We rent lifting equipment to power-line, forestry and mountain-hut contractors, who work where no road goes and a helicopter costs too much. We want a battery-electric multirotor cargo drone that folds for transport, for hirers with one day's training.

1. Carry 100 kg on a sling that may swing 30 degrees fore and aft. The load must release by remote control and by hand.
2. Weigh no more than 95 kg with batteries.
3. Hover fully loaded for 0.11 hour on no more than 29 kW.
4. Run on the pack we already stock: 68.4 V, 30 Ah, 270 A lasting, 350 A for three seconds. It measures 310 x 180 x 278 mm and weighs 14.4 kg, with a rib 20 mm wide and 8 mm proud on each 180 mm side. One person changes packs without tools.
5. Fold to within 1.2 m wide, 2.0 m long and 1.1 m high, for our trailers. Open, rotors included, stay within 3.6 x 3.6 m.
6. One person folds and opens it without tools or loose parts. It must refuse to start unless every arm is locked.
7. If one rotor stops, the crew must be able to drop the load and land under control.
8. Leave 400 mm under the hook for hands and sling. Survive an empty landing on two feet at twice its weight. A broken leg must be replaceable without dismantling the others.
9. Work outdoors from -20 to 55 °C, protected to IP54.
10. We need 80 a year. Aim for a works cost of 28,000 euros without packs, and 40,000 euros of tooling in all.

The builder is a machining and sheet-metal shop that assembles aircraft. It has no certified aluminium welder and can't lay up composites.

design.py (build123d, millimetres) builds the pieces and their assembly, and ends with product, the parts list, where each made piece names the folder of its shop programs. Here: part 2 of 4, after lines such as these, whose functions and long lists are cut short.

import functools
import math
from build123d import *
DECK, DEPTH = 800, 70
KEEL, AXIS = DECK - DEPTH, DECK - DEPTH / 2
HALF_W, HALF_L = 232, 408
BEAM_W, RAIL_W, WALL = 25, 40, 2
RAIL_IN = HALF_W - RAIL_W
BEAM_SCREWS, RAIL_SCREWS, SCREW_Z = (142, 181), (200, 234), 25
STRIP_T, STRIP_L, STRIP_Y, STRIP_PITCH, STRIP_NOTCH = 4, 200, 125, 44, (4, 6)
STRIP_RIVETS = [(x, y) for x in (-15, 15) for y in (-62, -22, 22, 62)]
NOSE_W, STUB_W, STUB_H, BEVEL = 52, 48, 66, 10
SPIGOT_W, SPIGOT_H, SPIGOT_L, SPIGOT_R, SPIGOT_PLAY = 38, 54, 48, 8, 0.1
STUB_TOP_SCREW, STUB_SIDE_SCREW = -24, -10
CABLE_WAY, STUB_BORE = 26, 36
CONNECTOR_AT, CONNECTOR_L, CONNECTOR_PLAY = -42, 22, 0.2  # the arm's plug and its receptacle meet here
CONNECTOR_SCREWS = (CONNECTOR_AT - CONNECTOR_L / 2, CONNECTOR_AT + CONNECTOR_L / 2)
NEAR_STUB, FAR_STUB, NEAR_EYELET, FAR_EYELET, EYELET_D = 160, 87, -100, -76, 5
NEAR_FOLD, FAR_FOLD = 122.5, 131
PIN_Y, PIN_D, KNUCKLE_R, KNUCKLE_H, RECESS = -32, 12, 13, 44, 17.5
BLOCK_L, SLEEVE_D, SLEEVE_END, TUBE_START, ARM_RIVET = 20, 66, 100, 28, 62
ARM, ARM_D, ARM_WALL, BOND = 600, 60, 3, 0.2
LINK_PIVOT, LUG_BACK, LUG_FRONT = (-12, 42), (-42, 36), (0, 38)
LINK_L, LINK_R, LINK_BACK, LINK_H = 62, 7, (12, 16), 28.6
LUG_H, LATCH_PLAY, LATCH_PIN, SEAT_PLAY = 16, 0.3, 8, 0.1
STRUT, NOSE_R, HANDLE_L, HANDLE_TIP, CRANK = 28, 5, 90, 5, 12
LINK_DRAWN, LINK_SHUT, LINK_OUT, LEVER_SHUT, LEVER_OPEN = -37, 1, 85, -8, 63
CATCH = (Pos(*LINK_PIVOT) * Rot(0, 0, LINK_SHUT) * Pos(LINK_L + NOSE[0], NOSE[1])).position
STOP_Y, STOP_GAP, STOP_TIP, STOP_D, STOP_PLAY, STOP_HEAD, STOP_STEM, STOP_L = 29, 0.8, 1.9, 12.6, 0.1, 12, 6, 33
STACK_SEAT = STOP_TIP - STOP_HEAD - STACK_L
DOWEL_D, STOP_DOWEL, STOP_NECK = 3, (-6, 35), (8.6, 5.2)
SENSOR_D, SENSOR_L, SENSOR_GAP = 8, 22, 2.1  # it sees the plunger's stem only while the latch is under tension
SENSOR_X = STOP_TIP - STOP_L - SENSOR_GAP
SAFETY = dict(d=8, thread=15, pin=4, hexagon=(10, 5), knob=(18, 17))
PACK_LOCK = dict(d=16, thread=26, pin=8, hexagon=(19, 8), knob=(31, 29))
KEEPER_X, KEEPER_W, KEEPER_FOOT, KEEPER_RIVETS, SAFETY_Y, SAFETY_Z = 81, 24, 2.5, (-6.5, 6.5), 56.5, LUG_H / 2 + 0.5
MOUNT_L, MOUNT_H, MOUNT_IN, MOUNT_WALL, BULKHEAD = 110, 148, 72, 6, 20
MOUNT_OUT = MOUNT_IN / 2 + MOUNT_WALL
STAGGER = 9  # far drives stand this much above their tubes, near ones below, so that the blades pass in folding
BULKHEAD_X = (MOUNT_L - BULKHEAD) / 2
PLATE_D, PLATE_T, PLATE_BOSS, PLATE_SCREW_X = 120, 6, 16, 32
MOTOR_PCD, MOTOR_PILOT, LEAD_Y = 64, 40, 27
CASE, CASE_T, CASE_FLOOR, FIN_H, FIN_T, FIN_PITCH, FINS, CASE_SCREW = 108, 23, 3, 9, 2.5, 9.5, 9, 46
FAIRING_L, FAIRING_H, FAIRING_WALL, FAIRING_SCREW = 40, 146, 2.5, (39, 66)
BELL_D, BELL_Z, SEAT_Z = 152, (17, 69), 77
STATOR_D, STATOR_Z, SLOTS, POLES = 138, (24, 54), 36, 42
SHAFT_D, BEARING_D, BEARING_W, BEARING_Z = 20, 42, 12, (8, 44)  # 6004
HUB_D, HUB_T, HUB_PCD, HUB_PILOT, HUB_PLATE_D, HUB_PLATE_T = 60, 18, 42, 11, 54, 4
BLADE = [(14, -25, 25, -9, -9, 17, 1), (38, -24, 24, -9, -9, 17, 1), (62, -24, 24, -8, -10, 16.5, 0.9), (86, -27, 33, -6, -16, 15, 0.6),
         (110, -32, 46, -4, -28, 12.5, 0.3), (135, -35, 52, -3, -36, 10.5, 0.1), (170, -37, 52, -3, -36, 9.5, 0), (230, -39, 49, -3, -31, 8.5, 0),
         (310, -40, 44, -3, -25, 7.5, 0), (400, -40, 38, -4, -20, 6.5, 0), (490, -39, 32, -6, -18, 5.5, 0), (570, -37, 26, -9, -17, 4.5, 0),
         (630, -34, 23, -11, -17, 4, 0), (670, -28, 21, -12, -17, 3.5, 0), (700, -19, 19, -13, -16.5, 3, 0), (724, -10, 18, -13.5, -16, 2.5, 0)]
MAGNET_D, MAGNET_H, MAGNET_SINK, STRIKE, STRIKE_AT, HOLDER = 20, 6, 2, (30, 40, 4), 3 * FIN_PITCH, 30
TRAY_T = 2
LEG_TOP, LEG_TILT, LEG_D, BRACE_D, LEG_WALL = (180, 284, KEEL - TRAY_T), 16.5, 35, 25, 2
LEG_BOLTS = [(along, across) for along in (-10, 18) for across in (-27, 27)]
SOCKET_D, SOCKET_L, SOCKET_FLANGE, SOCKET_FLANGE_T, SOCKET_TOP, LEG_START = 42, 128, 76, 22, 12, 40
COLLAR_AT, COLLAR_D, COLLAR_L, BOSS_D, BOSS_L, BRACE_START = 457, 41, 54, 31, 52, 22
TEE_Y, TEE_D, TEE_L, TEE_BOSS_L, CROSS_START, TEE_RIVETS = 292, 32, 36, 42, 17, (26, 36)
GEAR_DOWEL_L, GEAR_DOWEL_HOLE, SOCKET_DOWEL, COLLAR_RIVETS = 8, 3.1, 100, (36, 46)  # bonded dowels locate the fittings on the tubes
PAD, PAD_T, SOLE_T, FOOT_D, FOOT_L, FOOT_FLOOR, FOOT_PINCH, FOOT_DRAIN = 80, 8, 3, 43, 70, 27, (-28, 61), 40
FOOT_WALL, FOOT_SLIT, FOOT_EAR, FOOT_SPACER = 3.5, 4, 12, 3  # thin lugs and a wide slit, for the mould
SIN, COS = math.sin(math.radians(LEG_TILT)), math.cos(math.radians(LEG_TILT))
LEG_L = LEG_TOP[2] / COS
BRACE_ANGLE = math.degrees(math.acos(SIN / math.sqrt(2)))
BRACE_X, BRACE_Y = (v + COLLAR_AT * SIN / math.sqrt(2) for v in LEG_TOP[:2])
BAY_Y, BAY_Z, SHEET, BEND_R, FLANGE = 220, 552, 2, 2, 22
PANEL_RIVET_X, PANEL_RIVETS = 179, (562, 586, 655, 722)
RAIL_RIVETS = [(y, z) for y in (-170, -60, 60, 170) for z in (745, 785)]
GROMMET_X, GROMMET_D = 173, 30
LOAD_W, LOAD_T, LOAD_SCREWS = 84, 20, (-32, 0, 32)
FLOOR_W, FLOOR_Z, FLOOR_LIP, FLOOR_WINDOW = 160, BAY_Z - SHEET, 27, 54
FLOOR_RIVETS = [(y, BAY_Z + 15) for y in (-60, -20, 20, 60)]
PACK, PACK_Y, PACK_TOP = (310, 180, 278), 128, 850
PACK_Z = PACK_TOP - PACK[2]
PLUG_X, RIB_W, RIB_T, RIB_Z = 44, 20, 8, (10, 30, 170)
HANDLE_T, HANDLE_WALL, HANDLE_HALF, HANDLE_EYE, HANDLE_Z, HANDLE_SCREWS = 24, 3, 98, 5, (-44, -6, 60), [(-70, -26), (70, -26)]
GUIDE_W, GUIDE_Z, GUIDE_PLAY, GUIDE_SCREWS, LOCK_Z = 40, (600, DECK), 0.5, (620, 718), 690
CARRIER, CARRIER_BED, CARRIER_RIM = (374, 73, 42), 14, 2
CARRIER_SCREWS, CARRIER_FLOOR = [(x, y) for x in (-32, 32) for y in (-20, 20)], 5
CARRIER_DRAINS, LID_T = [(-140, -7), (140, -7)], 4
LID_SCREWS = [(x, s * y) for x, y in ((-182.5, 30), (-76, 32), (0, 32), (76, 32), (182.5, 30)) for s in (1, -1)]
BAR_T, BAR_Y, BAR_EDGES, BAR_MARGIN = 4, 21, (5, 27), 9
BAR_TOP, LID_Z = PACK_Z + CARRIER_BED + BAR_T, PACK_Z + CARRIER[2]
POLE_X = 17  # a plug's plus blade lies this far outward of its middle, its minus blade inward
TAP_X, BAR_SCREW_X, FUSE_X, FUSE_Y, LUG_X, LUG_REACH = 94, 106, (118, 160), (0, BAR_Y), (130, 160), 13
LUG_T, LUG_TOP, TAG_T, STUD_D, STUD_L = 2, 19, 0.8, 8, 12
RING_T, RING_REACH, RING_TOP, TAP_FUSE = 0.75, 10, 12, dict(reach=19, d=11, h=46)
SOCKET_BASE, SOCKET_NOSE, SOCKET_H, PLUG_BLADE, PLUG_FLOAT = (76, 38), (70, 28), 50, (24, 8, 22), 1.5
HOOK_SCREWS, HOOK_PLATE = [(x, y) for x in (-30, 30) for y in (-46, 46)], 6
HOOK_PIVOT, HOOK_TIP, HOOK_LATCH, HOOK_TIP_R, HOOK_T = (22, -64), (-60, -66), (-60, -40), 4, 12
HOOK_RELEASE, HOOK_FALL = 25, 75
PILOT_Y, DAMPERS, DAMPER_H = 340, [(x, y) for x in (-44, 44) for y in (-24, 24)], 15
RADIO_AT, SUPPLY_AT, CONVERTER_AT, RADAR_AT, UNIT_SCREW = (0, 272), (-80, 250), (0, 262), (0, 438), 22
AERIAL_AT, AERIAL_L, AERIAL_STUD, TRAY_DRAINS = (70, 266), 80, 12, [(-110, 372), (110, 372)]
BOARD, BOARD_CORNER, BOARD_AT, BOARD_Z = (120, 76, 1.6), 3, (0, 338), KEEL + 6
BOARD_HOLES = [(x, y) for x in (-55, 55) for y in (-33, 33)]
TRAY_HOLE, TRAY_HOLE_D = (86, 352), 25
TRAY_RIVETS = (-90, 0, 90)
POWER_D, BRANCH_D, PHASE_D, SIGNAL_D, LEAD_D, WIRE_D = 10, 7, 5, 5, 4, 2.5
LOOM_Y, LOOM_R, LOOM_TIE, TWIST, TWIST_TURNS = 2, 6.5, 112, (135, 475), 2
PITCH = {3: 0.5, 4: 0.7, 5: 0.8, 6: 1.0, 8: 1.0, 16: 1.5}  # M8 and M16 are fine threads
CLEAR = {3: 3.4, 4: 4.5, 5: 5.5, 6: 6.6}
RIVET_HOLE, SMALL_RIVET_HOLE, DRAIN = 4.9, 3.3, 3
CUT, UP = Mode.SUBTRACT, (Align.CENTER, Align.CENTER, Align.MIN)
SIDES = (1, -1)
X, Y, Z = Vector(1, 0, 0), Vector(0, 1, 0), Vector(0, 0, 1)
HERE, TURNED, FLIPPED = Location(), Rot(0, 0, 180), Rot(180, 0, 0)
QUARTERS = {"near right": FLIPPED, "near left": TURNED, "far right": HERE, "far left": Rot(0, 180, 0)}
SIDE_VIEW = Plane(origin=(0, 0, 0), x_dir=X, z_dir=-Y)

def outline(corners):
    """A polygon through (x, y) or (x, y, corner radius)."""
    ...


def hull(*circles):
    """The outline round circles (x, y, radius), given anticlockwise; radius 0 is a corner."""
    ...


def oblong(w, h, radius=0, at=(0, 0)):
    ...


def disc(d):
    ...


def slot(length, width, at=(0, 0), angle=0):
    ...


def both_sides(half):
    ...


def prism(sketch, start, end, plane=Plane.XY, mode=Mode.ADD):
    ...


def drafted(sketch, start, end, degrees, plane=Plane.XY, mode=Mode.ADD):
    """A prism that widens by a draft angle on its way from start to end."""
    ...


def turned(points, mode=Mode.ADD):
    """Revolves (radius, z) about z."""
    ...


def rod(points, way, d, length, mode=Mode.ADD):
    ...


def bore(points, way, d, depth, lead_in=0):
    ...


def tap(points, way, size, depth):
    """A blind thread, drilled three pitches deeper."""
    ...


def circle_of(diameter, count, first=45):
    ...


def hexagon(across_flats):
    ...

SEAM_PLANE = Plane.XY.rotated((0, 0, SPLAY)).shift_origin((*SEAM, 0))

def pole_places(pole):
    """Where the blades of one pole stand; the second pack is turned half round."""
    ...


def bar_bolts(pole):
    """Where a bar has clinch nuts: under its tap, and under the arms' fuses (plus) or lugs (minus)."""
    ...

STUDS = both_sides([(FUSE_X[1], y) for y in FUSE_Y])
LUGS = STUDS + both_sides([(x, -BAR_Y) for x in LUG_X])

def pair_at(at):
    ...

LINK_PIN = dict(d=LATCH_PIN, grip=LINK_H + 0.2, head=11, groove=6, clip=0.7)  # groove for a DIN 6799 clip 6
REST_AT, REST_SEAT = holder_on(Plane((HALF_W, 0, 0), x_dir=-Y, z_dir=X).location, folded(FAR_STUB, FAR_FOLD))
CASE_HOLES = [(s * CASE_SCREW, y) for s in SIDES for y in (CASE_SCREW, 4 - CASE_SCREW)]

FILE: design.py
def make_controller_housing():
    room, cut = CASE / 2 - 5, 28
    with BuildPart() as case:
        prism(oblong(CASE, CASE, 8), 0, CASE_T)
        prism(outline(both_sides([(cut, -room, 8), (room, -cut + 2, 8), (room, cut, 8), (cut, room, 8)])), 0, CASE_T - CASE_FLOOR, mode=CUT)
        for k in range(FINS):
            prism(oblong(FIN_T, CASE, at=((k - (FINS - 1) / 2) * FIN_PITCH, 0)), CASE_T, CASE_T + FIN_H)
        bore([(*p, 0) for p in CASE_HOLES], Z, CLEAR[4], CASE_T)
    return case.part


def fairing_body(inset):
    facets = lambda w, h, c: outline(both_sides([(w - c, -h), (w, c - h), (w, h - c), (w - c, h)]))
    with BuildPart() as body:
        loft([Pos(0, 0, z) * facets(w - inset, h - inset, 12 - 0.6 * inset) for z, w, h in ((0, MOUNT_OUT - 0.5, FAIRING_SCREW[1] - 5), (FAIRING_L - inset, 36, 48 + 0.35 * inset))], ruled=True)
        fillet([e for e in body.edges() if e.center().Z > 1], 4 - inset)
    return body.part


def fairing(hole, at):
    """A faceted cap for one end of the mount: x across, y along the motors."""
    with BuildPart() as cap:
        prism(oblong(2 * MOUNT_OUT + 2, FAIRING_H, 3), 0, FAIRING_WALL)
        add(fairing_body(0))
        add(fairing_body(FAIRING_WALL), mode=CUT)
        bore([(s * FAIRING_SCREW[0], t * FAIRING_SCREW[1], 0) for s in SIDES for t in SIDES], Z, CLEAR[3], FAIRING_WALL)
        bore([(0, at, FAIRING_L)], -Z, hole, FAIRING_WALL + 1)
    return cap.part


LIGHT_D = 22


def make_mount_nose():
    return fairing(LIGHT_D + 0.2, 0)


def make_mount_fairing():
    return fairing(ARM_D + 1, -STAGGER)


def make_propeller_plate():
    r = HUB_PLATE_D / 2
    with BuildPart() as plate:
        turned([(SHAFT_D / 2, 0), (r, 0), (r, HUB_PLATE_T - 0.5), (r - 0.5, HUB_PLATE_T), (SHAFT_D / 2 + 1, HUB_PLATE_T), (SHAFT_D / 2, HUB_PLATE_T - 1)])
        bore([(*p, 0) for p in circle_of(HUB_PCD, 4)], Z, CLEAR[6], HUB_PLATE_T)
    return plate.part


# Landing gear: z runs up the leg.

SOCKET_FACE = Plane((0, 0, 0), x_dir=(COS, 0, -SIN), z_dir=(SIN, 0, COS))


def make_leg_socket():
    barrel, flange, hole = SOCKET_D / 2, SOCKET_FLANGE / 2, (LEG_D + BOND) / 2
    with BuildPart() as socket:
        turned([(12.5, SOCKET_TOP), (flange, SOCKET_TOP), (flange, -SOCKET_FLANGE_T), (barrel, -SOCKET_FLANGE_T, 1.2), (barrel, 0.5 - SOCKET_L), (barrel - 0.5, -SOCKET_L),
                (hole + 0.5, -SOCKET_L), (hole, 0.5 - SOCKET_L), (hole, -LEG_START), (12.5, -LEG_START)])
        split(bisect_by=SOCKET_FACE, keep=Keep.BOTTOM)
        tap([SOCKET_FACE.from_local_coords(p) for p in LEG_BOLTS if p[0] < 0], -SOCKET_FACE.z_dir, 6, 16)
        bore([SOCKET_FACE.from_local_coords(p) for p in LEG_BOLTS if p[0] > 0], -SOCKET_FACE.z_dir, 6, 22)
        bore([(0, 0, -SOCKET_DOWEL)], -X, GEAR_DOWEL_HOLE, barrel)
    return socket.part


def branch(angle):
    return Plane((0, 0, 0), x_dir=Y, z_dir=(math.sin(math.radians(angle)), 0, math.cos(math.radians(angle))))


def tee(outer, through, length, angle, shoulder, reach, floor, rivets, rivet_side, dowel_side):
    """A ring on one tube with a socket for a brace at an angle to it; rivets above or below it, and a dowel in its floor or opposite."""
    way = branch(angle)
    with BuildPart() as part:
        prism(hull((0, 0, outer / 2), (shoulder + 8, -BOSS_D / 2, 0), (shoulder + 8, BOSS_D / 2, 0)), -length / 2, length / 2)
        split(bisect_by=way.offset(shoulder), keep=Keep.BOTTOM)
        rod([way.z_dir * shoulder], way.z_dir, BOSS_D - 0.6, reach - shoulder)
        for s in SIDES:
            bore([(0, 0, s * length / 2)], -s * Z, through + BOND, length / 2, lead_in=0.5)
        bore([way.z_dir * reach], -way.z_dir, BRACE_D + BOND, reach - floor, lead_in=0.5)
        bore([way.z_dir * x for x in rivets], rivet_side * way.y_dir, SMALL_RIVET_HOLE, BOSS_D / 2)
        bore([(0, 0, 0)], dowel_side * way.z_dir, GEAR_DOWEL_HOLE, floor)
    return part.part


COLLAR = dict(length=COLLAR_L, angle=BRACE_ANGLE, shoulder=27, reach=BOSS_L, floor=BRACE_START)
TEE = dict(length=TEE_L, angle=90, shoulder=18, reach=TEE_BOSS_L, floor=CROSS_START)


def make_leg_collar():
    return tee(COLLAR_D, LEG_D, **COLLAR, rivets=COLLAR_RIVETS, rivet_side=-1, dowel_side=1)


def make_brace_tee():
    return tee(TEE_D, BRACE_D, **TEE, rivets=TEE_RIVETS, rivet_side=1, dowel_side=-1)


FOOT_AXIS = Plane((0, 0, 0), x_dir=(COS, 0, SIN), z_dir=(-SIN, 0, COS))


def foot_flare(inset, low, high):
    """The cone between pad and socket; it leans with the leg."""
    with BuildPart() as flare:
        for z in (low, high):
            with BuildSketch(Plane.XY.offset(z)):
                with Locations((-z * SIN / COS, 0)):
                    Circle(34 - 1.3 * inset - 0.75 * (z - SOLE_T - PAD_T))
        loft()
    return flare.part


def foot_socket(draft):
    """The leg's seat and the slit of its clamp; the seat is moulded with draft and bored straight."""
    with BuildPart() as socket:
        drafted(disc(LEG_D - draft / 2), FOOT_L, FOOT_FLOOR, -draft, FOOT_AXIS)
        drafted(oblong(30, FOOT_SLIT - 0.6, at=(-27, 0)), FOOT_L - 26, FOOT_L, 0.6, FOOT_AXIS)
    return socket.part


def foot_hollow():
    """The underside is cored out along the leg, between ribs."""
    roof = SOLE_T + PAD_T - 4
    with BuildPart() as hollow:
        loft([Pos(0, 0, SOLE_T) * oblong(PAD - 6, PAD - 6, 5), Pos((SOLE_T - roof) * SIN / COS, 0, roof) * oblong(PAD - 6.4, PAD - 6.4, 5)])
        add(foot_flare(FOOT_WALL, roof - 0.1, 25))
        drafted(disc(LEG_D + 1), FOOT_FLOOR - FOOT_WALL, 9, 3, FOOT_AXIS)
        drafted(disc(LEG_D + 2), FOOT_FLOOR - FOOT_WALL, FOOT_L, 15, FOOT_AXIS, CUT)
        for turn in (40, 140):
            drafted(Rot(0, 0, turn) * oblong(2 * PAD, 1.8), -12, FOOT_FLOOR + 10, 0.6, FOOT_AXIS, CUT)
    return hollow.part


def make_foot(draft=0):
    top, (x, z) = SOLE_T + PAD_T, FOOT_PINCH
    with BuildPart() as foot:
        prism(outline(both_sides([(PAD / 2 - 0.8, -PAD / 2, 8), (PAD / 2, 0), (PAD / 2 - 0.8, PAD / 2, 8)])), SOLE_T, top)
        prism(outline([(-PAD, top - 2), (0, top), (PAD, top - 2), (PAD, top + 1), (-PAD, top + 1)]), -PAD, PAD, Plane.YZ, CUT)
        add(foot_flare(0, top - 2, 29))
        rod([FOOT_AXIS.z_dir * 20], FOOT_AXIS.z_dir, FOOT_D, FOOT_L - 20)
        for s in SIDES:
            ear = hull((x, z, 7.5), (-LEG_D / 2, z - 17, 0), (-LEG_D / 2, z + 7.5, 0))
            drafted(ear, 0, s * FOOT_EAR / 2, -2, Plane(FOOT_AXIS.origin, x_dir=FOOT_AXIS.x_dir, z_dir=-Y))
        add(foot_hollow(), mode=CUT)
        add(foot_socket(draft), mode=CUT)
        bore([FOOT_AXIS.from_local_coords((x, -20, z))], Y, CLEAR[5], 40)
        bore([FOOT_AXIS.from_local_coords((0, -FOOT_D, FOOT_DRAIN))], Y, DRAIN, 2 * FOOT_D)
    return foot.part


def make_sole():
    with BuildPart() as sole:
        prism(oblong(PAD - 2, PAD - 2, 7), 0, SOLE_T)
    return sole.part


# Bought: carbon tubes, cut and drilled to order.

def tube(d, wall, length, holes):
    """Holes through one wall: diameter, direction, and their places along the tube."""
    with BuildPart() as part:
        turned([(d / 2 - wall, 0), (d / 2, 0), (d / 2, length), (d / 2 - wall, length)])
        for size, way, places in holes:
            bore([(0, 0, z) for z in places], way, size, d)
    return part.part


def make_arm_tube():
    with BuildPart() as part:
        rod([(TUBE_START, 0, 0)], X, ARM_D, ARM + MOUNT_L / 2 - TUBE_START)
        bore([(TUBE_START, 0, 0)], X, ARM_D - 2 * ARM_WALL, ARM + MOUNT_L)
        bore([(ARM_RIVET, 0, -ARM_D / 2)], Z, RIVET_HOLE, ARM_D)
        bore([(KEEPER_X + x, 0, 0) for x in KEEPER_RIVETS], Y, SMALL_RIVET_HOLE, ARM_D)
        bore([(ARM + BULKHEAD_X, 0, -ARM_D / 2)], Z, 5.2, ARM_D)
        prism(oblong(56, 36, 10, (ARM, 0)), -ARM_D / 2, ARM_D / 2, SIDE_VIEW, CUT)  # the cables leave here
    return part.part


def make_leg():
    """Drilled for a collar of either hand."""
    top = LEG_L - FOOT_FLOOR
    collars = [(GEAR_DOWEL_HOLE, Vector(-COS, s, SIN), [top - COLLAR_AT]) for s in SIDES]
    return tube(LEG_D, LEG_WALL, top - LEG_START, [(GEAR_DOWEL_HOLE, -X, [top - SOCKET_DOWEL]), *collars])


def make_side_brace():
    """x points away from the aircraft, y down."""
    half = BRACE_Y - BRACE_START
    rivets = (SMALL_RIVET_HOLE, Vector(SIN / math.sqrt(2), COS, 0), [half + s * (BRACE_Y - y) for y in COLLAR_RIVETS for s in SIDES])
    return tube(BRACE_D, LEG_WALL, 2 * half, [rivets, (GEAR_DOWEL_HOLE, X, [half + s * TEE_Y for s in SIDES])])


def make_cross_brace():
    half = BRACE_X - CROSS_START
    return tube(BRACE_D, LEG_WALL, 2 * half, [(SMALL_RIVET_HOLE, Y, [half + s * (BRACE_X - x) for x in TEE_RIVETS for s in SIDES])])


# Bought: the outrunner motor, in its parts

def make_motor_base():
    seat, low, high = BEARING_D / 2, BEARING_Z[0] + BEARING_W, BEARING_Z[1]
    with BuildPart() as base:
        turned([(16, -2), (MOTOR_PILOT / 2 - 0.02, -2), (MOTOR_PILOT / 2 - 0.02, 0), (PLATE_D / 2, 0), (73, 13), (73, 16), (70, 16), (58, 4), (40, 4), (40, 13), (26, 13),
                (26, high + BEARING_W), (seat, high + BEARING_W), (seat, high), (18.5, high), (18.5, low), (seat, low), (seat, 2), (16, 2)])
        turned([(47, STATOR_Z[0]), (50, STATOR_Z[0]), (50, STATOR_Z[1]), (47, STATOR_Z[1])])
        for k in range(6):
            prism(Rot(0, 0, 60 * k) * oblong(24, 4, at=(36.5, 0)), STATOR_Z[0], STATOR_Z[1] - 6)
        prism(slot(26, 9, (0, LEAD_Y + 2)), 0, 9, mode=CUT)
        bore([(*p, 0) for p in circle_of(MOTOR_PCD, 4)], Z, 6, 11)
    return base.part


def make_motor_stator():
    with BuildPart() as core:
        with BuildSketch(Plane.XY.offset(STATOR_Z[0])):
            Circle(STATOR_D / 2)
            Circle(STATOR_D / 2 - 2, mode=CUT)
            with PolarLocations(STATOR_D / 2, SLOTS, 180 / SLOTS):
                Rectangle(6, 2, mode=CUT)
            with PolarLocations(60, SLOTS):
                Rectangle(16, 4)
            Circle(54)
            Circle(50, mode=CUT)
        extrude(amount=STATOR_Z[1] - STATOR_Z[0])
    return core.part


def make_motor_winding():
    height, middle = STATOR_Z[1] - STATOR_Z[0], sum(STATOR_Z) / 2
    with BuildPart() as winding:
        with Locations((0, 0, middle)):
            with PolarLocations(60.5, SLOTS):
                Box(11, 9, height + 7)
                Box(11, 4, height, mode=CUT)
        turned([(57, STATOR_Z[0] - 6), (61, STATOR_Z[0] - 6), (61, STATOR_Z[0] - 3), (57, STATOR_Z[0] - 3)])
    return winding.part


def make_motor_bearing():
    inner, outer = SHAFT_D / 2 + 0.02, BEARING_D / 2
    with BuildPart() as bearing:
        turned([(inner, 0), (13.5, 0), (13.5, 0.6), (18, 0.6), (18, 0), (outer, 0), (outer, BEARING_W), (18, BEARING_W), (18, BEARING_W - 0.6),
                (13.5, BEARING_W - 0.6), (13.5, BEARING_W), (inner, BEARING_W)])
    return bearing.part


def make_motor_bell():
    r, shaft, (low, top) = BELL_D / 2, SHAFT_D / 2, BELL_Z
    shoulder = BEARING_Z[1] + BEARING_W + 0.05
    with BuildPart() as bell:
        turned([(6, 3), (13, 3), (13, BEARING_Z[0] - 0.05), (shaft, BEARING_Z[0] - 0.05), (shaft, shoulder), (13, shoulder), (13, 58), (HUB_D / 2, 58), (HUB_D / 2, top - 5),
                (r - 2, top - 5), (r - 2, low), (r, low), (r, top - 5), (r - 0.8, top - 4.5), (r, top - 4), (r, top - 1), (r - 1, top), (63, top), (58, top - 2.5), (56, top - 2.5),
                (56, top - 1.5), (48, top - 1), (48, top - 0.5), (HUB_D / 2, top), (HUB_D / 2, SEAT_Z), (shaft, SEAT_Z), (shaft, SEAT_Z + HUB_PILOT), (6, SEAT_Z + HUB_PILOT)])
        bore([(*p, SEAT_Z) for p in circle_of(HUB_PCD, 4)], -Z, 6, 11)
        for x, y in circle_of(BELL_D, 8):
            bore([(x, y, top - 11)], (-x, -y, 0), 4, 1)
    return bell.part


def make_motor_magnets():
    outer, inner = BELL_D / 2 - 2, STATOR_D / 2 + 1
    with BuildPart() as ring:
        turned([(inner, STATOR_Z[0] - 2), (outer, STATOR_Z[0] - 2), (outer, STATOR_Z[1]), (inner, STATOR_Z[1])])
        with Locations((0, 0, STATOR_Z[0])):
            with PolarLocations(inner + 2, POLES):
                Box(8, 2, STATOR_Z[1], align=UP, mode=CUT)
    return ring.part


def aerofoil(radius, lead, trail, lead_z, trail_z, thick, full):
    nose, chord = Vector(lead, radius, lead_z), Vector(trail - lead, 0, trail_z - lead_z)
    up, points = chord.normalized().cross(Y), []
    for k in range(16):
        turn = 2 * math.pi * k / 16
        along = (1 - math.cos(turn)) / 2
        half = thick / 2 * math.sin(turn) * (1 + 0.55 * (1 - full) * math.cos(turn)) / (1.12 - 0.12 * full)
        points.append(nose + chord * along + up * (half + (1 - full) * 0.1 * chord.length * along * (1 - along)))
    return Face(Wire([Edge.make_spline(points, periodic=True, parameters=list(range(17)))]))


@functools.cache
def make_upper_propeller():
    """Turns anticlockwise from above; the origin is on the top of its hub."""
    with BuildPart() as blade:
        loft([aerofoil(*row) for row in BLADE])
    with BuildPart() as propeller:
        rod([(0, 0, 0)], -Z, HUB_D, HUB_T)
        with PolarLocations(0, 2):
            add(blade.part)
        bore([(0, 0, 1)], -Z, SHAFT_D + 0.1, HUB_T + 2)
        bore([(*p, 1) for p in circle_of(HUB_PCD, 8)], -Z, 6.2, HUB_T + 2)
    return propeller.part


def make_lower_propeller():
    with BuildPart() as propeller:
        add(mirror(make_upper_propeller(), Plane.YZ, mode=Mode.PRIVATE))
    return propeller.part


# Bought: electrics

# A controller's two plugs, as (width, height, radius, place) on its potted face, and where their leads stand along the mount.
POTTING_Z, PLUG_DEPTH, PLUG_PROUD = 6, 6, 10
SUPPLY_PLUG, PHASE_PLUG = (32, 14, 3, (11, 0)), (19, 12, 3, (-16, -32))
SUPPLY_LEADS, SIGNAL_LEADS, PHASE_LEADS = (-22, -14), (-5, 1), [(10, -8), (16, 0), (22, 8)]


def make_speed_controller():
    with BuildPart() as block:
        prism(outline(both_sides([(25, -44, 4), (44, -23, 4), (44, 25, 4), (25, 44, 4)])), POTTING_Z, CASE_T - CASE_FLOOR)
        for plug in (SUPPLY_PLUG, PHASE_PLUG):
            prism(oblong(*plug), POTTING_Z, POTTING_Z + PLUG_DEPTH, mode=CUT)
    return block.part


def controller_plug(plug):
    with BuildPart() as part:
        prism(oblong(*plug), POTTING_Z - PLUG_PROUD, POTTING_Z + PLUG_DEPTH)
        chamfer(part.edges().group_by(Axis.Z)[0], 1)
    return part.part


def make_supply_plug():
    return controller_plug(SUPPLY_PLUG)


def make_phase_plug():
    return controller_plug(PHASE_PLUG)


CONNECTOR_R, CONNECTOR_THREAD = (STUB_BORE - CONNECTOR_PLAY) / 2, 7


def connector(male):
    """One half of an arm's connector, from its mating face; a flat on the nose keys it."""
    r, nose = CONNECTOR_R, 24 if male else 24.2
    with BuildPart() as half:
        turned([(0, 0), (r - 1, 0), (r, 1), (r, CONNECTOR_L - 1), (r - 1, CONNECTOR_L), (0, CONNECTOR_L)])
        key = disc(nose) - oblong(nose, 6, at=(0, nose / 2))
        prism(key, 0, -7.5 if male else 8, mode=Mode.ADD if male else CUT)
        for s in SIDES:
            bore([(s * r, 0, CONNECTOR_L / 2)], -s * X, 4, CONNECTOR_THREAD)
    return half.part


def make_arm_plug():
    return connector(True)


def make_arm_receptacle():
    return connector(False)


def make_latch_sensor():
    with BuildPart() as sensor:
        rod([(0, 0, 0)], Z, SENSOR_D, SENSOR_L)
        chamfer(sensor.edges().filter_by(GeomType.CIRCLE), 0.5)
    return sensor.part


def make_navigation_light():
    with BuildPart() as light:
        turned([(0, -14), (LIGHT_D / 2, -14), (LIGHT_D / 2, 0), (15, 0), (15, 3), (12, 7), (0, 9)])
    return light.part


PACK_WALL, PACK_LID, PACK_KEYS, PACK_LID_SCREWS = 2, 9, (PLUG_X, 70), (-88, 0, 88)


def make_pack_case():
    """x across the aircraft, +y toward the other pack; the origin is under its middle."""
    w, d, h = PACK
    with BuildPart() as case:
        prism(oblong(w, d, 6), 0, h - PACK_LID)
        prism(oblong(w - 2 * PACK_WALL, d - 2 * PACK_WALL, 4), PACK_WALL, h, mode=CUT)
        for s in SIDES:
            # The rib's ramp pushes the lock's pin back, and the pin drops into its hole
            root, crest = s * w / 2, s * (w / 2 + RIB_T)
            prism(outline([(root, RIB_Z[0]), (crest, RIB_Z[1]), (crest, RIB_Z[2]), (root, RIB_Z[2])]), -RIB_W / 2, RIB_W / 2, SIDE_VIEW)
            bore([(crest, 0, LOCK_Z - PACK_Z)], -s * X, PACK_LOCK["pin"] + 2, RIB_T - 1)
            rod([(s * (w / 2 - 1), y, h + z) for y, z in HANDLE_SCREWS], -s * X, 14, 16)
            bore([(s * w / 2, y, h + z) for y, z in HANDLE_SCREWS], -s * X, 6, 15)
    return case.part


def make_pack_lid():
    w, d, h = PACK
    with BuildPart() as lid:
        prism(oblong(w - 1, d, 6), h - PACK_LID, h)
        chamfer(lid.edges().filter_by(Plane.XY), 0.8)
        for s in SIDES:
            prism(outline([(s * (w / 2 - 10), h), (s * w / 2, h - 1.2), (s * w / 2, h)]), -d / 2, d / 2, SIDE_VIEW, CUT)
            rod([(x, s * d / 2, h - PACK_LID / 2) for x in PACK_LID_SCREWS], s * Y, 5, 0.8)
            bore([(x, s * (d / 2 + 0.8), h - PACK_LID / 2) for x in PACK_LID_SCREWS], -s * Y, 2, 1)
        prism(oblong(w - 2 * PACK_WALL, d - 2 * PACK_WALL, 4), h - PACK_LID, h - PACK_WALL, mode=CUT)
        prism(oblong(64, 20, 2, (-PACK_KEYS[0] + 12, PACK_KEYS[1])), h - 0.5, h, mode=CUT)
        bore([(-PACK_KEYS[0] - 8, PACK_KEYS[1], h)], -Z, 11, 1.2)
    return lid.part


def make_pack_cells():
    with BuildPart() as cells:
        prism(oblong(296, 168), PACK_WALL, PACK_WALL + 3)
        for k in range(18):
            prism(oblong(14, 164, 3, ((k - 8.5) * 16.3, 0)), PACK_WALL + 3, 232)
            prism(oblong(1, 110, at=((k - 8.5) * 16.3, 0)), 232, 240)
    return cells.part


def make_pack_board():
    with BuildPart() as board:
        prism(oblong(280, 120, 4), 240, 242)
        with Locations((0, 0, 242)):
            with GridLocations(22, 30, 10, 2):
                Box(12, 16, 5, align=UP)
    return board.part


def make_pack_switch():
    (x, y), top, screws = PACK_KEYS, PACK[2], 29
    with BuildPart() as switch:
        prism(Pos(x, y) * hull((-screws, 0, 4), (-14, -3, 9), (14, -3, 9), (screws, 0, 4), (14, 3, 9), (-14, 3, 9)), top, top + 0.8)
        rod([(x + s * screws, y, top) for s in SIDES], Z, 4.5, 1.8)
        bore([(x + s * screws, y, top + 1.8) for s in SIDES], -Z, 2, 1)
        prism(slot(36, 18, PACK_KEYS), top, top + 6, mode=CUT)
    return switch.part


def make_pack_button():
    with BuildPart() as button:
        prism(slot(36, 18, PACK_KEYS), PACK[2], PACK[2] + 6)
        prism(slot(12, 8, PACK_KEYS), PACK[2] + 6, PACK[2] + 7)
    return button.part


def make_pack_plug():
    """The hood on the pack's inner face, with a skirt round the socket's nose and two pointed blades."""
    seat, (wide, thick, long), start, end = BAR_TOP + SOCKET_H - PACK_Z, PLUG_BLADE, PACK[1] / 2, PACK_Y + 19
    with BuildPart() as plug:
        prism(oblong(80, end - start, at=(PLUG_X, (start + end) / 2)), seat - 10, seat + 36)
        prism(oblong(*(v + 2 * PLUG_FLOAT for v in SOCKET_NOSE), 4, (PLUG_X, PACK_Y)), seat - 10, seat + 1, mode=CUT)
        for s in SIDES:
            prism(oblong(wide, thick, at=(PLUG_X + s * POLE_X, PACK_Y)), seat - long, seat + 1)
        chamfer(plug.edges().group_by(Axis.Z)[0], 2)
    return plug.part


SOCKET_POLES = [(s * POLE_X, 0, 0) for s in SIDES]
CONTACT_ROOM, CONTACT_T, CONTACT_PRESS = (PLUG_BLADE[0] + 2 * PLUG_FLOAT, 14, 28), 0.8, 0.3


def make_pack_socket():
    """The blades float in its funnelled slots, by three times the guides' play; only the sprung contacts touch them."""
    wide, thick, deep = CONTACT_ROOM
    with BuildPart() as socket:
        prism(oblong(*SOCKET_BASE, 3), 0, LID_Z - CARRIER_RIM - BAR_TOP)
        prism(oblong(*SOCKET_NOSE, 4), 0, SOCKET_H)
        chamfer(socket.edges().group_by(Axis.Z)[-1], 1)
        for x, y, _ in SOCKET_POLES:
            prism(oblong(wide, thick, at=(x, y)), SOCKET_H - deep, SOCKET_H, mode=CUT)
        chamfer([e for mouth in socket.faces().sort_by(Axis.Z)[-1].inner_wires() for e in mouth.edges()], 2)
        bore(SOCKET_POLES, Z, 6, 10)
    return socket.part


def make_socket_contact():
    half, grip = CONTACT_ROOM[1] / 2, PLUG_BLADE[1] / 2 - CONTACT_PRESS
    outer = [(half, 0), (grip + CONTACT_T, 20), (grip + CONTACT_T + 1.5, 25)]
    inner = [(y - CONTACT_T, max(z, CONTACT_T)) for y, z in reversed(outer)]
    with BuildPart() as clip:
        prism(outline(both_sides(outer + inner)), -10, 10, Plane.YZ)
    return clip.part


def make_cable_lug():
    with BuildPart() as lug:
        prism(hull((0, 0, 6), (LUG_REACH - 1, -5, 0), (LUG_REACH - 1, 5, 0)), 0, LUG_T)
        prism(oblong(10, 10, 1, (LUG_REACH, 0)), 0, 4)
        rod([(LUG_REACH, 0, 0)], Z, 9, LUG_TOP)
        bore([(0, 0, 0)], Z, 6.4, LUG_T)
    return lug.part


def make_ring_terminal():
    with BuildPart() as terminal:
        prism(hull((0, 0, 5.8), (RING_REACH, 0, 2.4)), 0, RING_T)
        rod([(RING_REACH, 0, 0)], Z, 4.3, RING_TOP)
        bore([(0, 0, 0)], Z, 6.4, RING_T)
    return terminal.part


def make_fuse_holder():
    reach, d, h = TAP_FUSE.values()
    with BuildPart() as holder:
        prism(disc(11.6) + oblong(reach, 8, at=(reach / 2, 0)), 0, RING_T)
        rod([(reach, 0, 0)], Z, d, h)
        chamfer(holder.edges().group_by(Axis.Z)[-1], 1.5)
        bore([(0, 0, 0)], Z, 6.4, RING_T)
    return holder.part


def make_arm_fuse():
    """BS 88 size LET."""
    centres, d, length = FUSE_X[1] - FUSE_X[0], 17.5, 26
    with BuildPart() as fuse:
        rod([(-length / 2, 0, TAG_T + d / 2)], X, d, length)
        for s in SIDES:
            prism(oblong(15, 12.7, at=(s * (length + 15) / 2, 0)), 0, TAG_T)
            prism(oblong(TAG_T, 12.7, at=(s * (length + TAG_T) / 2, 0)), 0, 14)
            bore([(s * centres / 2, 0, 0)], Z, 6.4, TAG_T)
    return fuse.part


def make_arm_magnet():
    with BuildPart() as pot:
        turned([(0, 0), (MAGNET_D / 2 - 0.5, 0), (MAGNET_D / 2, 0.5), (MAGNET_D / 2, MAGNET_H), (9, MAGNET_H), (9, MAGNET_H - 0.3), (8, MAGNET_H - 0.3), (8, MAGNET_H), (0, MAGNET_H)])
    return pot.part


def make_hook_body():
    """Two cheeks with a throat for the sling's eye, and the latch's servo on one side."""
    (y, z), cheek = HOOK_LATCH, 14
    with BuildPart() as body:
        prism(oblong(76, 110, 8), -HOOK_PLATE, 0)
        prism(outline([(-86, -HOOK_PLATE), (38, -HOOK_PLATE), (38, -80, 10), (11, -80), (11, -36, 8), (-12, -36, 8), (-12, -80), (-86, -80, 10)]), -cheek, cheek, Plane.YZ)
        prism(oblong(HOOK_T + 0.4, 200), -80, -14, mode=CUT)
        prism(oblong(32, 42, 3, (y - 10, z + 8)), cheek, cheek + 26, Plane.YZ)
        bore([(-cheek, *p) for p in (HOOK_PIVOT, HOOK_LATCH)], X, 10.1, 2 * cheek)
        bore([(x, y, 0) for x, y in HOOK_SCREWS], -Z, CLEAR[6], HOOK_PLATE)
    return body.part


def make_hook_beam():
    """The load hangs a quarter of the way from its pivot to its tip, and swings it open once the latch lets go."""
    (y0, z0), (y1, z1) = HOOK_PIVOT, HOOK_TIP
    with BuildPart() as beam:
        web = outline([(y0, z1 + HOOK_TIP_R), (y1, z1 + HOOK_TIP_R), (y1, z1 - 2), (y1 + 12, z1 - 2), (-4, z0 - 13), (y0, z0 - 11)])
        prism(web + Pos(y0, z0) * disc(22) + Pos(y1, z1) * disc(2 * HOOK_TIP_R), -HOOK_T / 2, HOOK_T / 2, Plane.YZ)
        rod([(-13.5, y0, z0)], X, 10, 27)
    return beam.part


def make_hook_latch():
    """Its toe is curved about its pivot, so the load doesn't turn it; its tail releases by hand."""
    drop = HOOK_LATCH[1] - HOOK_TIP[1] + HOOK_TIP_R
    toe = oblong(20, 12, 2, (-5, -drop - 1)) - disc(2 * drop)
    shank = outline([(-15, -drop - 2), (-6, -drop - 2), (-6, -18), (6, -4), (0, 3), (-40, 3, 2), (-40, -3, 2), (-15, -5)])
    with BuildPart() as latch:
        prism(Pos(*HOOK_LATCH) * (shank + toe + disc(16)), -HOOK_T / 2, HOOK_T / 2, Plane.YZ)
        rod([(-13.5, *HOOK_LATCH)], X, 10, 27)
    return latch.part


def unit(w, d, h, fins=0):
    """A cased unit with two M3 threads in its underside."""
    with BuildPart() as case:
        prism(oblong(w, d, 4), 0, h)
        for k in range(fins):
            prism(oblong(3, d, at=((k - (fins - 1) / 2) * 7, 0)), h - 6, h, mode=CUT)
        bore([(*p, 0) for p in pair_at((0, 0))], Z, 3, 8)
    return case.part


RADIO, CONVERTER, SUPPLY, RADAR, PILOT = (64, 40, 18, 7), (74, 64, 28, 9), (56, 36, 16, 5), (60, 50, 16), (66, 46, 24)


def make_radio():
    return unit(*RADIO)


def make_converter():
    return unit(*CONVERTER)


def make_avionics_supply():
    return unit(*SUPPLY)


def make_height_radar():
    return unit(*RADAR)


def make_flight_controller():
    with BuildPart() as pilot:
        prism(oblong(104, 64, 8), 0, 3)
        prism(oblong(*PILOT[:2], 4), 3, PILOT[2])
        prism(oblong(38, 38, 3), PILOT[2], PILOT[2] + 14)
        bore([(*p, 0) for p in DAMPERS], Z, CLEAR[4], 3)
    return pilot.part


ANTENNA_L = 50


def make_antenna():
    with BuildPart() as antenna:
        turned([(0, 0), (11, 0), (13, -2), (13, 6 - ANTENNA_L), (4, 6 - ANTENNA_L), (4, -ANTENNA_L), (0, -ANTENNA_L)])
    return antenna.part


def make_radio_aerial():
    """It hangs under the tray; its coaxial lead comes up through the stud."""
    with BuildPart() as aerial:
        turned([(0, AERIAL_STUD), (3, AERIAL_STUD), (3, 0), (8, 0), (8, -6), (5, -14), (4, -AERIAL_L, 3), (0, -AERIAL_L)])
    return aerial.part

# Standard parts.

def make_damper():
    """Four carry the flight controller at 18 Hz upright and 9 Hz sideways, under the rotors' 29 and 58."""
    with BuildPart() as damper:
        turned([(0, -10), (2, -10), (2, 0), (7.5, 0), (7.5, 1.5), (3, 5, 2), (7.5, 9), (7.5, DAMPER_H), (2, DAMPER_H), (2, DAMPER_H - 5.5), (0, DAMPER_H - 5.5)])
    return damper.part


def plunger_body(size):
    with BuildPart() as body:
        rod([(0, 0, 0)], -Z, size["d"], size["thread"])
        chamfer(body.edges().group_by(Axis.Z)[0], 0.6 * PITCH[size["d"]])
        prism(hexagon(size["hexagon"][0]), 0, size["hexagon"][1])
        bore([(0, 0, -size["thread"])], Z, size["pin"] + 0.06, 2 * size["thread"])
    return body.part


def plunger_pin(size):
    """Drawn with the pin out."""
    pin, tip, low, (wide, high) = size["pin"] / 2, -size["thread"] - size["pin"], size["hexagon"][1] + 0.3, size["knob"]
    with BuildPart() as part:
        turned([(0, tip), (0.84 * pin, tip), (pin, tip + 0.16 * pin), (pin, low), (0.31 * wide, low), (0.3 * wide, low + 0.4 * high, pin),
                (wide / 2, low + 0.58 * high, pin / 2), (wide / 2, low + 0.8 * high, pin / 2), (0.2 * wide, low + high, 2 * pin), (0, low + high)])
    return part.part


def dowel(length):
    with BuildPart() as part:
        rod([(0, 0, 0)], Z, DOWEL_D, length)
        chamfer(part.edges().filter_by(GeomType.CIRCLE), 0.3)
    return part.part


TIE_R = LOOM_R + BRANCH_D / 2


def make_loom_tie():
    with BuildPart() as tie:
        turned([(TIE_R, -1.8), (TIE_R + 1.2, -1.8), (TIE_R + 1.2, 1.8), (TIE_R, 1.8)])
        prism(oblong(4.5, 6, 1, (TIE_R + 2.6, 0)), -3, 3)
    return tie.part


def ring(inner, outer, height):
    with BuildPart() as part:
        turned([(inner / 2, 0), (outer / 2, 0), (outer / 2, height), (inner / 2, height)])
    return part.part


def flanged(inner, body, length, flange, height):
    with BuildPart() as part:
        turned([(inner / 2, -length), (body / 2, -length), (body / 2, 0), (flange / 2, 0), (flange / 2, height), (inner / 2, height)])
    return part.part


def grommet(hole, inner, outer, lip):
    r, back = outer / 2, -SHEET - lip
    with BuildPart() as part:
        turned([(inner / 2, lip, 0.4), (r, lip, 0.8), (r, 0, 0.8), (hole / 2, 0), (hole / 2, -SHEET), (r, -SHEET, 0.8), (r, back, 0.8), (inner / 2, back, 0.4)])
    return part.part


def e_clip(groove, outer, thick):
    with BuildPart() as clip:
        add(ring(groove, outer, thick))
        prism(oblong(outer, 0.85 * groove, at=(0, 0)).moved(Pos(outer / 2, 0)), 0, thick, mode=CUT)
    return clip.part


def blind_rivet(d, grip):
    with BuildPart() as rivet:
        turned([(0.3 * d, 0.36 * d), (0.65 * d, 0.3 * d), (1.04 * d, 0.14 * d), (1.04 * d, 0), (d / 2, 0), (d / 2, -grip), (0.66 * d, -grip - 0.06 * d), (0.73 * d, -grip - 0.4 * d),
                (0.54 * d, -grip - d), (0.46 * d, -grip - 1.3 * d), (0, -grip - 1.4 * d), (0, 0.1 * d), (0.3 * d, 0.1 * d)])
    return rivet.part


KEYS = {3: 2.5, 4: 3, 5: 4, 6: 5}
CAP_HEADS, BUTTON_HEADS = {3: 5.5, 4: 7, 5: 8.5, 6: 10}, {3: 5.7, 4: 7.6, 5: 9.5, 6: 10.5}


@functools.cache
def screw(name):
    """A socket screw by its standard and size, such as ISO4762 M6x16."""
    d, length = map(int, name.split(" M")[1].split("x"))
    shank = [(0, -length), (d / 2 - 0.1 * d, -length), (d / 2, 0.1 * d - length), (d / 2, 0)]
    if name.startswith("ISO4762"):
        r, top, key = CAP_HEADS[d] / 2, d, KEYS[d]
        head = [(r, 0), (r, 0.9 * d), (r - 0.1 * d, top)]
    elif name.startswith("ISO7380"):
        r, top, key = BUTTON_HEADS[d] / 2, 0.55 * d, KEYS[d] * 0.8
        head = [(r, 0), (r, 0.08 * d), (0.9 * r, 0.22 * d), (0.7 * r, 0.43 * d), (0.48 * r, top)]
    else:
        top, key, head = 0, d / 2, []
    with BuildPart() as part:
        turned(shank + head + [(0, top)])
        prism(hexagon(key), top - 0.4 * d, top, mode=CUT)
    return part.part


def lock_nut(d, across_flats, body, height):
    with BuildPart() as nut:
        prism(hexagon(across_flats), 0, body)
        rod([(0, 0, 0)], Z, 0.93 * across_flats, height)
        bore([(0, 0, 0)], Z, d, height)
    return nut.part


# Where each copy stands, the body that carries it, and how it goes in.

PLACES, BODIES, JOINS, JOINTS, STOPS, DRIVES, CABLES, FOLLOWERS, SPRINGS = {}, {"frame": []}, [], [], [], [], [], [], []
SCREWS = {"Frame screw, thread lock": "ISO7380 M5x12", "Fitting screw, thread lock": "ISO7380 M6x16", "Terminal screw, thread lock": "ISO7380 M6x12",
          "Small screw, nylon patch": "ISO7380 M3x8", "Cover screw, nylon patch": "ISO7380 M4x16", "Damper screw, nylon patch": "ISO7380 M4x8",
          "Busbar screw, nylon patch": "ISO7380 M4x12", "Post screw, nylon patch": "ISO7380 M4x10", "Connector screw, nylon patch": "ISO7380 M4x20",
          "Hook screw, thread lock": "ISO7380 M6x20", "Hub screw, thread lock": "ISO4762 M6x30",
          "Motor screw, thread lock": "ISO4762 M6x16", "Plate screw, thread lock": "ISO4762 M5x16", "Pinch screw, thread lock": "ISO4762 M6x35",
          "Housing screw, thread lock": "ISO4762 M4x30", "Leg bolt, thread lock": "ISO4762 M6x80", "Foot screw": "ISO4762 M5x20"}
HARDWARE = {"Hinge clip": "DIN6799 9", "Latch clip": "DIN6799 6", "Clinch nut": "CLINCH M6", "Standoff": "STANDOFF M3x8", "Foot nut": "ISO7040 M5",
            "Damper nut": "ISO10511 M4", "Aerial nut": "ISO7040 M6", "Stop dowel": f"ISO2338 {DOWEL_D}x{LUG_H}", "Gear dowel": f"ISO2338 {DOWEL_D}x{GEAR_DOWEL_L}"}


def point(place, p=(0, 0, 0)):
    return [round(v, 3) for v in (place * Pos(*p)).position]


def heading(place, way):
    return [round(v, 5) for v in (place * Pos(*way)).position - place.position]


def facing(p, way, across=None):
    return Plane(p, x_dir=across, z_dir=way).location


def put(name, place, body="frame"):
    PLACES.setdefault(name, []).append(place)
    BODIES.setdefault(body, []).append(copy := f"{name}-{len(PLACES[name])}")
    return copy


def step(copies, way=None, travel=0, place=HERE):
    copies = [copies] if isinstance(copies, str) else list(copies)
    return {"put": copies, "from": heading(place, way), "travel": travel} if travel else {"put": copies}


def group(name, steps, way=None, travel=0, place=HERE):
    return [{"group": name, "steps": steps}, step("@" + name, way, travel, place)]


def fasten(name, place, points, out, body="frame"):
    """Screws or rivets whose heads bear at the points and face out."""
    reach = int(SCREWS[name].split("x")[-1]) if name in SCREWS else 8
    return step([put(name, place * facing(p, out), body) for p in points], out, reach + 2, place)


def join(a, b, how):
    JOINS.append([a, b, how])
    return a


def joint(name, on, place, **more):
    JOINTS.append({"name": name, "type": "hinge", "on": on, "moves": name, "at": point(place), "axis": heading(place, Z), **more})


def seam_of(quarter):
    return Pos(0, 0, AXIS) * QUARTERS[quarter] * SEAM_PLANE.location


def fold_of(quarter):
    return seam_of(quarter) * Pos(NEAR_STUB if "near" in quarter else FAR_STUB, 0, 0)


def arm_of(quarter):
    return fold_of(quarter) * Pos(0, PIN_Y, 0) * Rot(0, 0, -(NEAR_FOLD if "near" in quarter else FAR_FOLD)) * Pos(0, -PIN_Y, 0)


def mount_of(quarter):
    upright = (heading(arm_of(quarter), Z)[2] > 0) == ("far" in quarter)
    return arm_of(quarter) * Pos(ARM, 0, 0) * (HERE if upright else FLIPPED) * Pos(0, 0, STAGGER)


def keeper_of(quarter):
    """The keeper's ear is uppermost on every arm."""
    return arm_of(quarter) * Pos(KEEPER_X, 0, 0) * Rot(0, 0 if heading(arm_of(quarter), Z)[2] > 0 else 180, 0)


def pinned(name, sizes, place, height, body):
    """A pin, head up, through a pack of that height, and its clip."""
    top = Pos(*point(place)) * Pos(0, 0, height / 2)
    clip = put(name.replace("pin", "clip"), top * Pos(0, 0, -sizes["grip"] - sizes["clip"]) * Rot(0, 0, 90 if point(place)[1] < 0 else -90), body)
    return [step(put(name, top, body), Z, sizes["grip"] + 8), step(clip, Y if point(place)[1] > 0 else -Y, 16)]


def index_plunger(name, size, place, body, moving):
    """A sprung pin, screwed in; its knob draws it back."""
    unit = [put(f"{name} body", place, body), put(f"{name} pin", place, moving)]
    joint(moving, body, place, type="slide", range=[0, size["pin"]], holds_by=unit)
    return step(unit, Z, size["thread"] + size["pin"] + 2, place)


def magnet_on(name, place, seat, side, host, body):
    """A holder that is bonded to its host on the right or left side, and its magnet."""
    at = Pos(0, 0, AXIS) * QUARTERS["far right" if side > 0 else "far left"] * place
    holder = join(put(name, at, body), host, "glue")
    return [step(holder, Z, 20, at), step(join(put("Arm magnet", at * seat.location, body), holder, "glue"), Z, 10, at * seat.location)]


def lay_frame():
    steps, ends = [], {}
    rails = [put("Side rail", turn * Pos(HALF_W - RAIL_W / 2, 0, AXIS)) for turn in (HERE, TURNED)]
    for end, turn in (("near", TURNED), ("far", HERE)):
        ends[end] = [step(beam := put("End beam", turn * Pos(0, HALF_L - BEAM_W / 2, AXIS)))]
        for side, s, rail in zip(("right", "left"), SIDES, rails):
            corner = put("Corner", Pos(0, 0, AXIS) * QUARTERS[f"{end} {side}"])
            ends[end].append(step(join(join(corner, beam, "glue"), rail, "glue"), s * X, 140))
        ends[end].append(fasten("Frame screw, thread lock", turn, [(s * x, HALF_L, AXIS + t * SCREW_Z) for x in BEAM_SCREWS for s in SIDES for t in SIDES], Y))
    steps += ends["near"] + [step(rails, Y, 70)] + group("far end", ends["far"], Y, 70)
    for turn, rail, s in zip((HERE, TURNED), rails, SIDES):
        steps.append(fasten("Frame screw, thread lock", turn, [(HALF_W, t * y, AXIS + u * SCREW_Z) for y in RAIL_SCREWS for t in SIDES for u in SIDES], X))
        middle = HALF_W - RAIL_W / 2
        steps.append(step([put("Rail strip", turn * Pos(middle, t * STRIP_Y, DECK)) for t in SIDES], Z, 20))
        steps.append(fasten("Strip rivet", turn, [(middle + x, t * STRIP_Y + y, DECK + STRIP_T) for x, y in STRIP_RIVETS for t in SIDES], Z))
        steps += magnet_on("Arm rest", REST_AT, REST_SEAT, s, rail, "frame")
        side = [step(put("Bay side", turn)), step([put("Pack guide", turn * facing((RAIL_IN - SHEET, t * PACK_Y, GUIDE_Z[0]), -X, -Y)) for t in SIDES], -X, 40, turn),
                fasten("Fitting screw, thread lock", turn, [(RAIL_IN, t * PACK_Y, z) for t in SIDES for z in GUIDE_SCREWS], X)]
        steps += group(f"bay side {s}", side, -X, 30, turn)
        steps.append(fasten("Bay rivet", turn, [(RAIL_IN - SHEET, y, z) for y, z in RAIL_RIVETS], -X))
    for end, turn in (("near", TURNED), ("far", HERE)):
        panel = [step(put("Bay panel", turn)), step([put("Bay grommet", turn * facing((s * GROMMET_X, BAY_Y + SHEET, AXIS), Y)) for s in SIDES], Y, 10, turn)]
        steps += group(f"{end} panel", panel, Z, 270)
        steps.append(fasten("Bay rivet", turn, [(s * PANEL_RIVET_X, BAY_Y + SHEET, z) for s in SIDES for z in PANEL_RIVETS], Y))
    return steps


def lay_power_box():
    under = BAR_TOP - BAR_T
    bars = [step([put("Pack socket", at := turn * Pos(PLUG_X, 0, BAR_TOP)), *(put("Socket contact", at * Pos(x, y, SOCKET_H - CONTACT_ROOM[2])) for x, y, _ in SOCKET_POLES)], Z, 60)
            for turn in (HERE, TURNED)]
    for pole, name in zip(SIDES, ("Plus busbar", "Minus busbar")):
        bar = put(name, Pos(0, 0, under))
        nuts = [join(put("Clinch nut", facing((*p, under), -Z)), bar, "press") for p in bar_bolts(pole)]
        bars += [*group(name, [step(bar), step(nuts, -Z, 6)], -Z, 20), fasten("Terminal screw, thread lock", HERE, [(x, 0, under) for x in pole_places(pole)], -Z)]
    steps = [step(tub := put("Busbar carrier", Pos(0, 0, PACK_Z)), Z, 20), step([join(put("Terminal insert", facing((*p, BAR_TOP), -Z)), tub, "press") for p in STUDS], Z, 40),
             fasten("Frame screw, thread lock", HERE, [(*p, PACK_Z + CARRIER_FLOOR) for p in CARRIER_SCREWS], Z), *group("busbars", bars, Z, 40),
             fasten("Busbar screw, nylon patch", HERE, [(s * BAR_SCREW_X, t * BAR_Y, BAR_TOP) for s in SIDES for t in SIDES], Z),
             step([put("Arm fuse", Pos(s * sum(FUSE_X) / 2, y, BAR_TOP)) for s in SIDES for y in FUSE_Y], Z, 30)]
    palms = [(x, y, BAR_TOP + TAG_T * ((x, y) in STUDS)) for x, y in LUGS]
    lugs = [put("Cable lug", Pos(*p) * (HERE if p[0] > 0 else TURNED)) for p in palms]
    taps = [put(name, Pos(s * TAP_X, t * BAR_Y, BAR_TOP) * Rot(0, 0, -90 * t)) for s in SIDES for t, name in zip(SIDES, ("Fuse holder", "Ring terminal"))]
    heads = both_sides([(TAP_X, t * BAR_Y, BAR_TOP + RING_T) for t in SIDES] + [(FUSE_X[0], y, BAR_TOP + TAG_T) for y in FUSE_Y]) + [(x, y, z + LUG_T) for x, y, z in palms]
    return steps + [step(lugs + taps, Z, 30), fasten("Terminal screw, thread lock", HERE, heads, Z), step(put("Power box gasket", Pos(0, 0, LID_Z - CARRIER_RIM)), Z, 40),
                    step(put("Power box lid", Pos(0, 0, LID_Z)), Z, 40), fasten("Cover screw, nylon patch", HERE, [(*p, LID_Z + LID_T) for p in LID_SCREWS], Z)]


def lay_load_beam():
    at = Pos(0, 0, FLOOR_Z)
    body, beam, latch = put("Hook body", at), put("Hook beam", at, "hook beam"), put("Hook latch", at, "hook")
    steps = [step(put("Load beam", Pos(0, 0, BAY_Z))), *lay_power_box(), step(put("Bay floor", HERE), -Z, 30), step([body, beam, latch], -Z, 20),
             fasten("Hook screw, thread lock", at, [(*p, -HOOK_PLATE) for p in HOOK_SCREWS], -Z)]
    joint("hook", "frame", at * facing((0, *HOOK_LATCH), -X), range=[0, HOOK_RELEASE])
    joint("hook beam", "frame", at * facing((0, *HOOK_PIVOT), X), range=[0, HOOK_FALL], holds_by=[latch, beam], after={"hook": HOOK_RELEASE})
    DRIVES.append({"joint": "hook", "by": [body, latch], "rated": 4, "peak": 6, "speed": 240})  # 1305 N on the beam asks 3.2 N m, at a friction of 0.3
    steps = group("load beam", steps, -Z, 100)
    for turn in (HERE, TURNED):
        steps += [fasten("Fitting screw, thread lock", turn, [(x, BAY_Y + SHEET, BAY_Z + LOAD_T / 2) for x in LOAD_SCREWS], Y),
                  fasten("Bay rivet", turn, [(RAIL_IN, y, z) for y, z in FLOOR_RIVETS], X)]
    return steps


def stub_of(quarter):
    return f"{quarter.split()[0].title()} stub-{1 + ('left' in quarter)}"


def plug_in(name, fold, side):
    """One half of the arm's connector, pushed into the stub's mouth and held by two screws."""
    half = step(put(name, fold * facing((CONNECTOR_AT, 0, 0), side * X, side * Z)), X, CONNECTOR_L + 2 - CONNECTOR_AT, fold)
    return [half] + [fasten("Connector screw, nylon patch", fold, [(CONNECTOR_SCREWS[side > 0], 0, s * STUB_H / 2)], s * Z) for s in SIDES]


def lay_stub(quarter):
    """The stub in its corner, with the sprung stop, its sensor and the arm's receptacle."""
    seam, fold, near, stop = seam_of(quarter), fold_of(quarter), "near" in quarter, f"{quarter} stop"
    part, face = put("Near stub" if near else "Far stub", fold), fold * facing((STOP_TIP, STOP_Y, 0), X)
    steps = [step(part, X, SPIGOT_L + 10, seam)]
    for s in SIDES:
        steps.append(fasten("Fitting screw, thread lock", seam, [(STUB_TOP_SCREW, 0, s * DEPTH / 2)], s * Z))
        steps.append(fasten("Frame screw, thread lock", seam, [(STUB_SIDE_SCREW, s * NOSE_W / 2, 0)], s * Y))
    springs = put("Stop springs", fold * facing((STACK_SEAT, STOP_Y, 0), X))
    joint(stop, "frame", face, type="slide", range=[-STOP_TIP, 0])
    SPRINGS.append({"copy": springs, "from": ["frame", point(fold, (STACK_SEAT, STOP_Y, 0))], "to": [stop, point(face, (0, 0, -STOP_HEAD))]})
    return steps + [step(springs, X, 32, fold), step(put("Stop plunger", face, stop), X, STOP_L, fold),
                    step(join(put("Stop dowel", fold * Pos(*STOP_DOWEL, -LUG_H / 2)), part, "press"), Z, 45, fold),
                    step(put("Latch sensor", fold * facing((SENSOR_X, STOP_Y, 0), -X)), -X, 16, fold),
                    step(join(put("Lead eyelet", fold * facing((NEAR_EYELET if near else FAR_EYELET, STUB_W / 2, 0), Y)), part, "glue"), Y, 10, fold),
                    *plug_in("Arm receptacle", fold, -1)]


def lay_latch(quarter):
    """Link and lever on the stub, and the safety catch on the arm."""
    fold, arm = fold_of(quarter), f"{quarter} arm"
    link_name, lever_name, safety = f"{quarter} latch", f"{quarter} lever", f"{quarter} safety catch"
    link_at = fold * Pos(*LINK_PIVOT) * Rot(0, 0, LINK_DRAWN)
    lever_at = link_at * Pos(LINK_L, 0, 0)
    link, lever = put("Latch link", link_at, link_name), put("Latch lever", lever_at, lever_name)
    steps = group(link_name, [step(link), step(lever, -Y, 30, link_at), *pinned("Latch pin", LINK_PIN, lever_at, LINK_H, link_name)], Y, 50, fold)
    # Unhooked, link and lever swing by hand; shut, the disc springs keep them past centre and the safety catch bars the lever.
    joint(link_name, "frame", link_at, range=[0, LINK_OUT - LINK_DRAWN], holds_by="hand")
    joint(lever_name, link_name, lever_at, range=[0, LEVER_OPEN - LEVER_SHUT], holds_by="hand", after={link_name: 90})
    STOPS.extend([{"joint": link_name, "at": 0, "between": [link, stub_of(quarter)]}, {"joint": lever_name, "at": 0, "between": [lever, link]}])
    steps += [*pinned("Latch pin", LINK_PIN, link_at, LINK_H, link_name), index_plunger("Safety catch", SAFETY, keeper_of(quarter) * Pos(0, SAFETY_Y, SAFETY_Z + SAFETY["thread"]), arm, safety)]
    FOLLOWERS.append({"joint": safety, "between": [BODIES[safety][0], lever], "toward": -1})
    return steps


def toggle(lever):
    """With the nose in its seat at that lever angle: the link's angle, and how far the arm is drawn past straight."""
    hinge, pivot = Vector(0, PIN_Y), Vector(LINK_PIVOT)
    nose, base, throw = Vector(LINK_L, 0) - Vector(STRUT, 0).rotate(Axis.Z, lever), hinge - pivot, CATCH - hinge
    bearing = lambda v: math.degrees(math.atan2(v.Y, v.X))
    link = bearing(base) - bearing(nose) + math.degrees(math.acos((base.length ** 2 + nose.length ** 2 - throw.length ** 2) / (2 * base.length * nose.length)))
    return link, bearing(nose.rotate(Axis.Z, link) - base) - bearing(throw)


def aerial_on(tray_at):
    return [step(put("Radio aerial", tray_at * Pos(*AERIAL_AT, -TRAY_T)), -Z, 16), step(put("Aerial nut", tray_at * Pos(*AERIAL_AT)), Z, 14)]


def lay_trays():
    """The floors of the two equipment bays. Their seams, and the grommets round the cables, are filled with sealant"""
    near, far = TURNED * Pos(0, 0, KEEL), Pos(0, 0, KEEL)
    dampers = [(x, PILOT_Y + y) for x, y in DAMPERS]
    steps = group("near tray", [
        step(put("Near tray", near * Pos(0, 0, -TRAY_T))), *aerial_on(near), step([put("Damper", near * Pos(*p)) for p in dampers], Z, 14),
        step([put("Damper nut", near * facing((*p, -TRAY_T), -Z)) for p in dampers], -Z, 12),
        step([put("Flight controller", near * Pos(0, PILOT_Y, DAMPER_H)), put("Radio", near * Pos(*RADIO_AT)), put("Avionics supply", near * Pos(*SUPPLY_AT))], Z, 20),
        fasten("Damper screw, nylon patch", near, [(*p, DAMPER_H + 3) for p in dampers], Z), fasten("Small screw, nylon patch", near, [(*p, -TRAY_T) for p in pair_at(RADIO_AT) + pair_at(SUPPLY_AT)], -Z)])
    tray_copy, posts = put("Far tray", far * Pos(0, 0, -TRAY_T)), [(BOARD_AT[0] + x, BOARD_AT[1] + y) for x, y in BOARD_HOLES]
    steps += group("far tray", [
        step(tray_copy), *aerial_on(far), step([join(put("Standoff", far * Pos(*p, -TRAY_T)), tray_copy, "press") for p in posts], -Z, 10), step(put("Tray grommet", far * Pos(*TRAY_HOLE)), Z, 10),
        step([put("Converter", far * Pos(*CONVERTER_AT)), put("Hub board", Pos(*BOARD_AT, BOARD_Z))], Z, 20), step(put("Height radar", far * Pos(*RADAR_AT, -TRAY_T) * FLIPPED), -Z, 20),
        fasten("Small screw, nylon patch", far, [(*p, -TRAY_T) for p in pair_at(CONVERTER_AT)], -Z),
        fasten("Small screw, nylon patch", far, [(*p, 0) for p in pair_at(RADAR_AT)] + [(*p, BOARD_Z - KEEL + BOARD[2]) for p in posts], Z)])
    for tray_step, s in zip(steps[1::2], (-1, 1)):
        tray_step["path"] = [[0, 2 * s, 0], [0, 0, -70]]
    return steps + [fasten("Bay rivet", HERE, [(x, s * (HALF_L - BEAM_W / 2), KEEL - TRAY_T) for x in TRAY_RIVETS for s in SIDES], -Z)]


def doweled(fitting, place, at, out):
    """A dowel that is bonded in flush, through a fitting and its tube."""
    return step(join(put("Gear dowel", place * facing(at, -out)), fitting, "glue"), out, GEAR_DOWEL_L + 2, place)
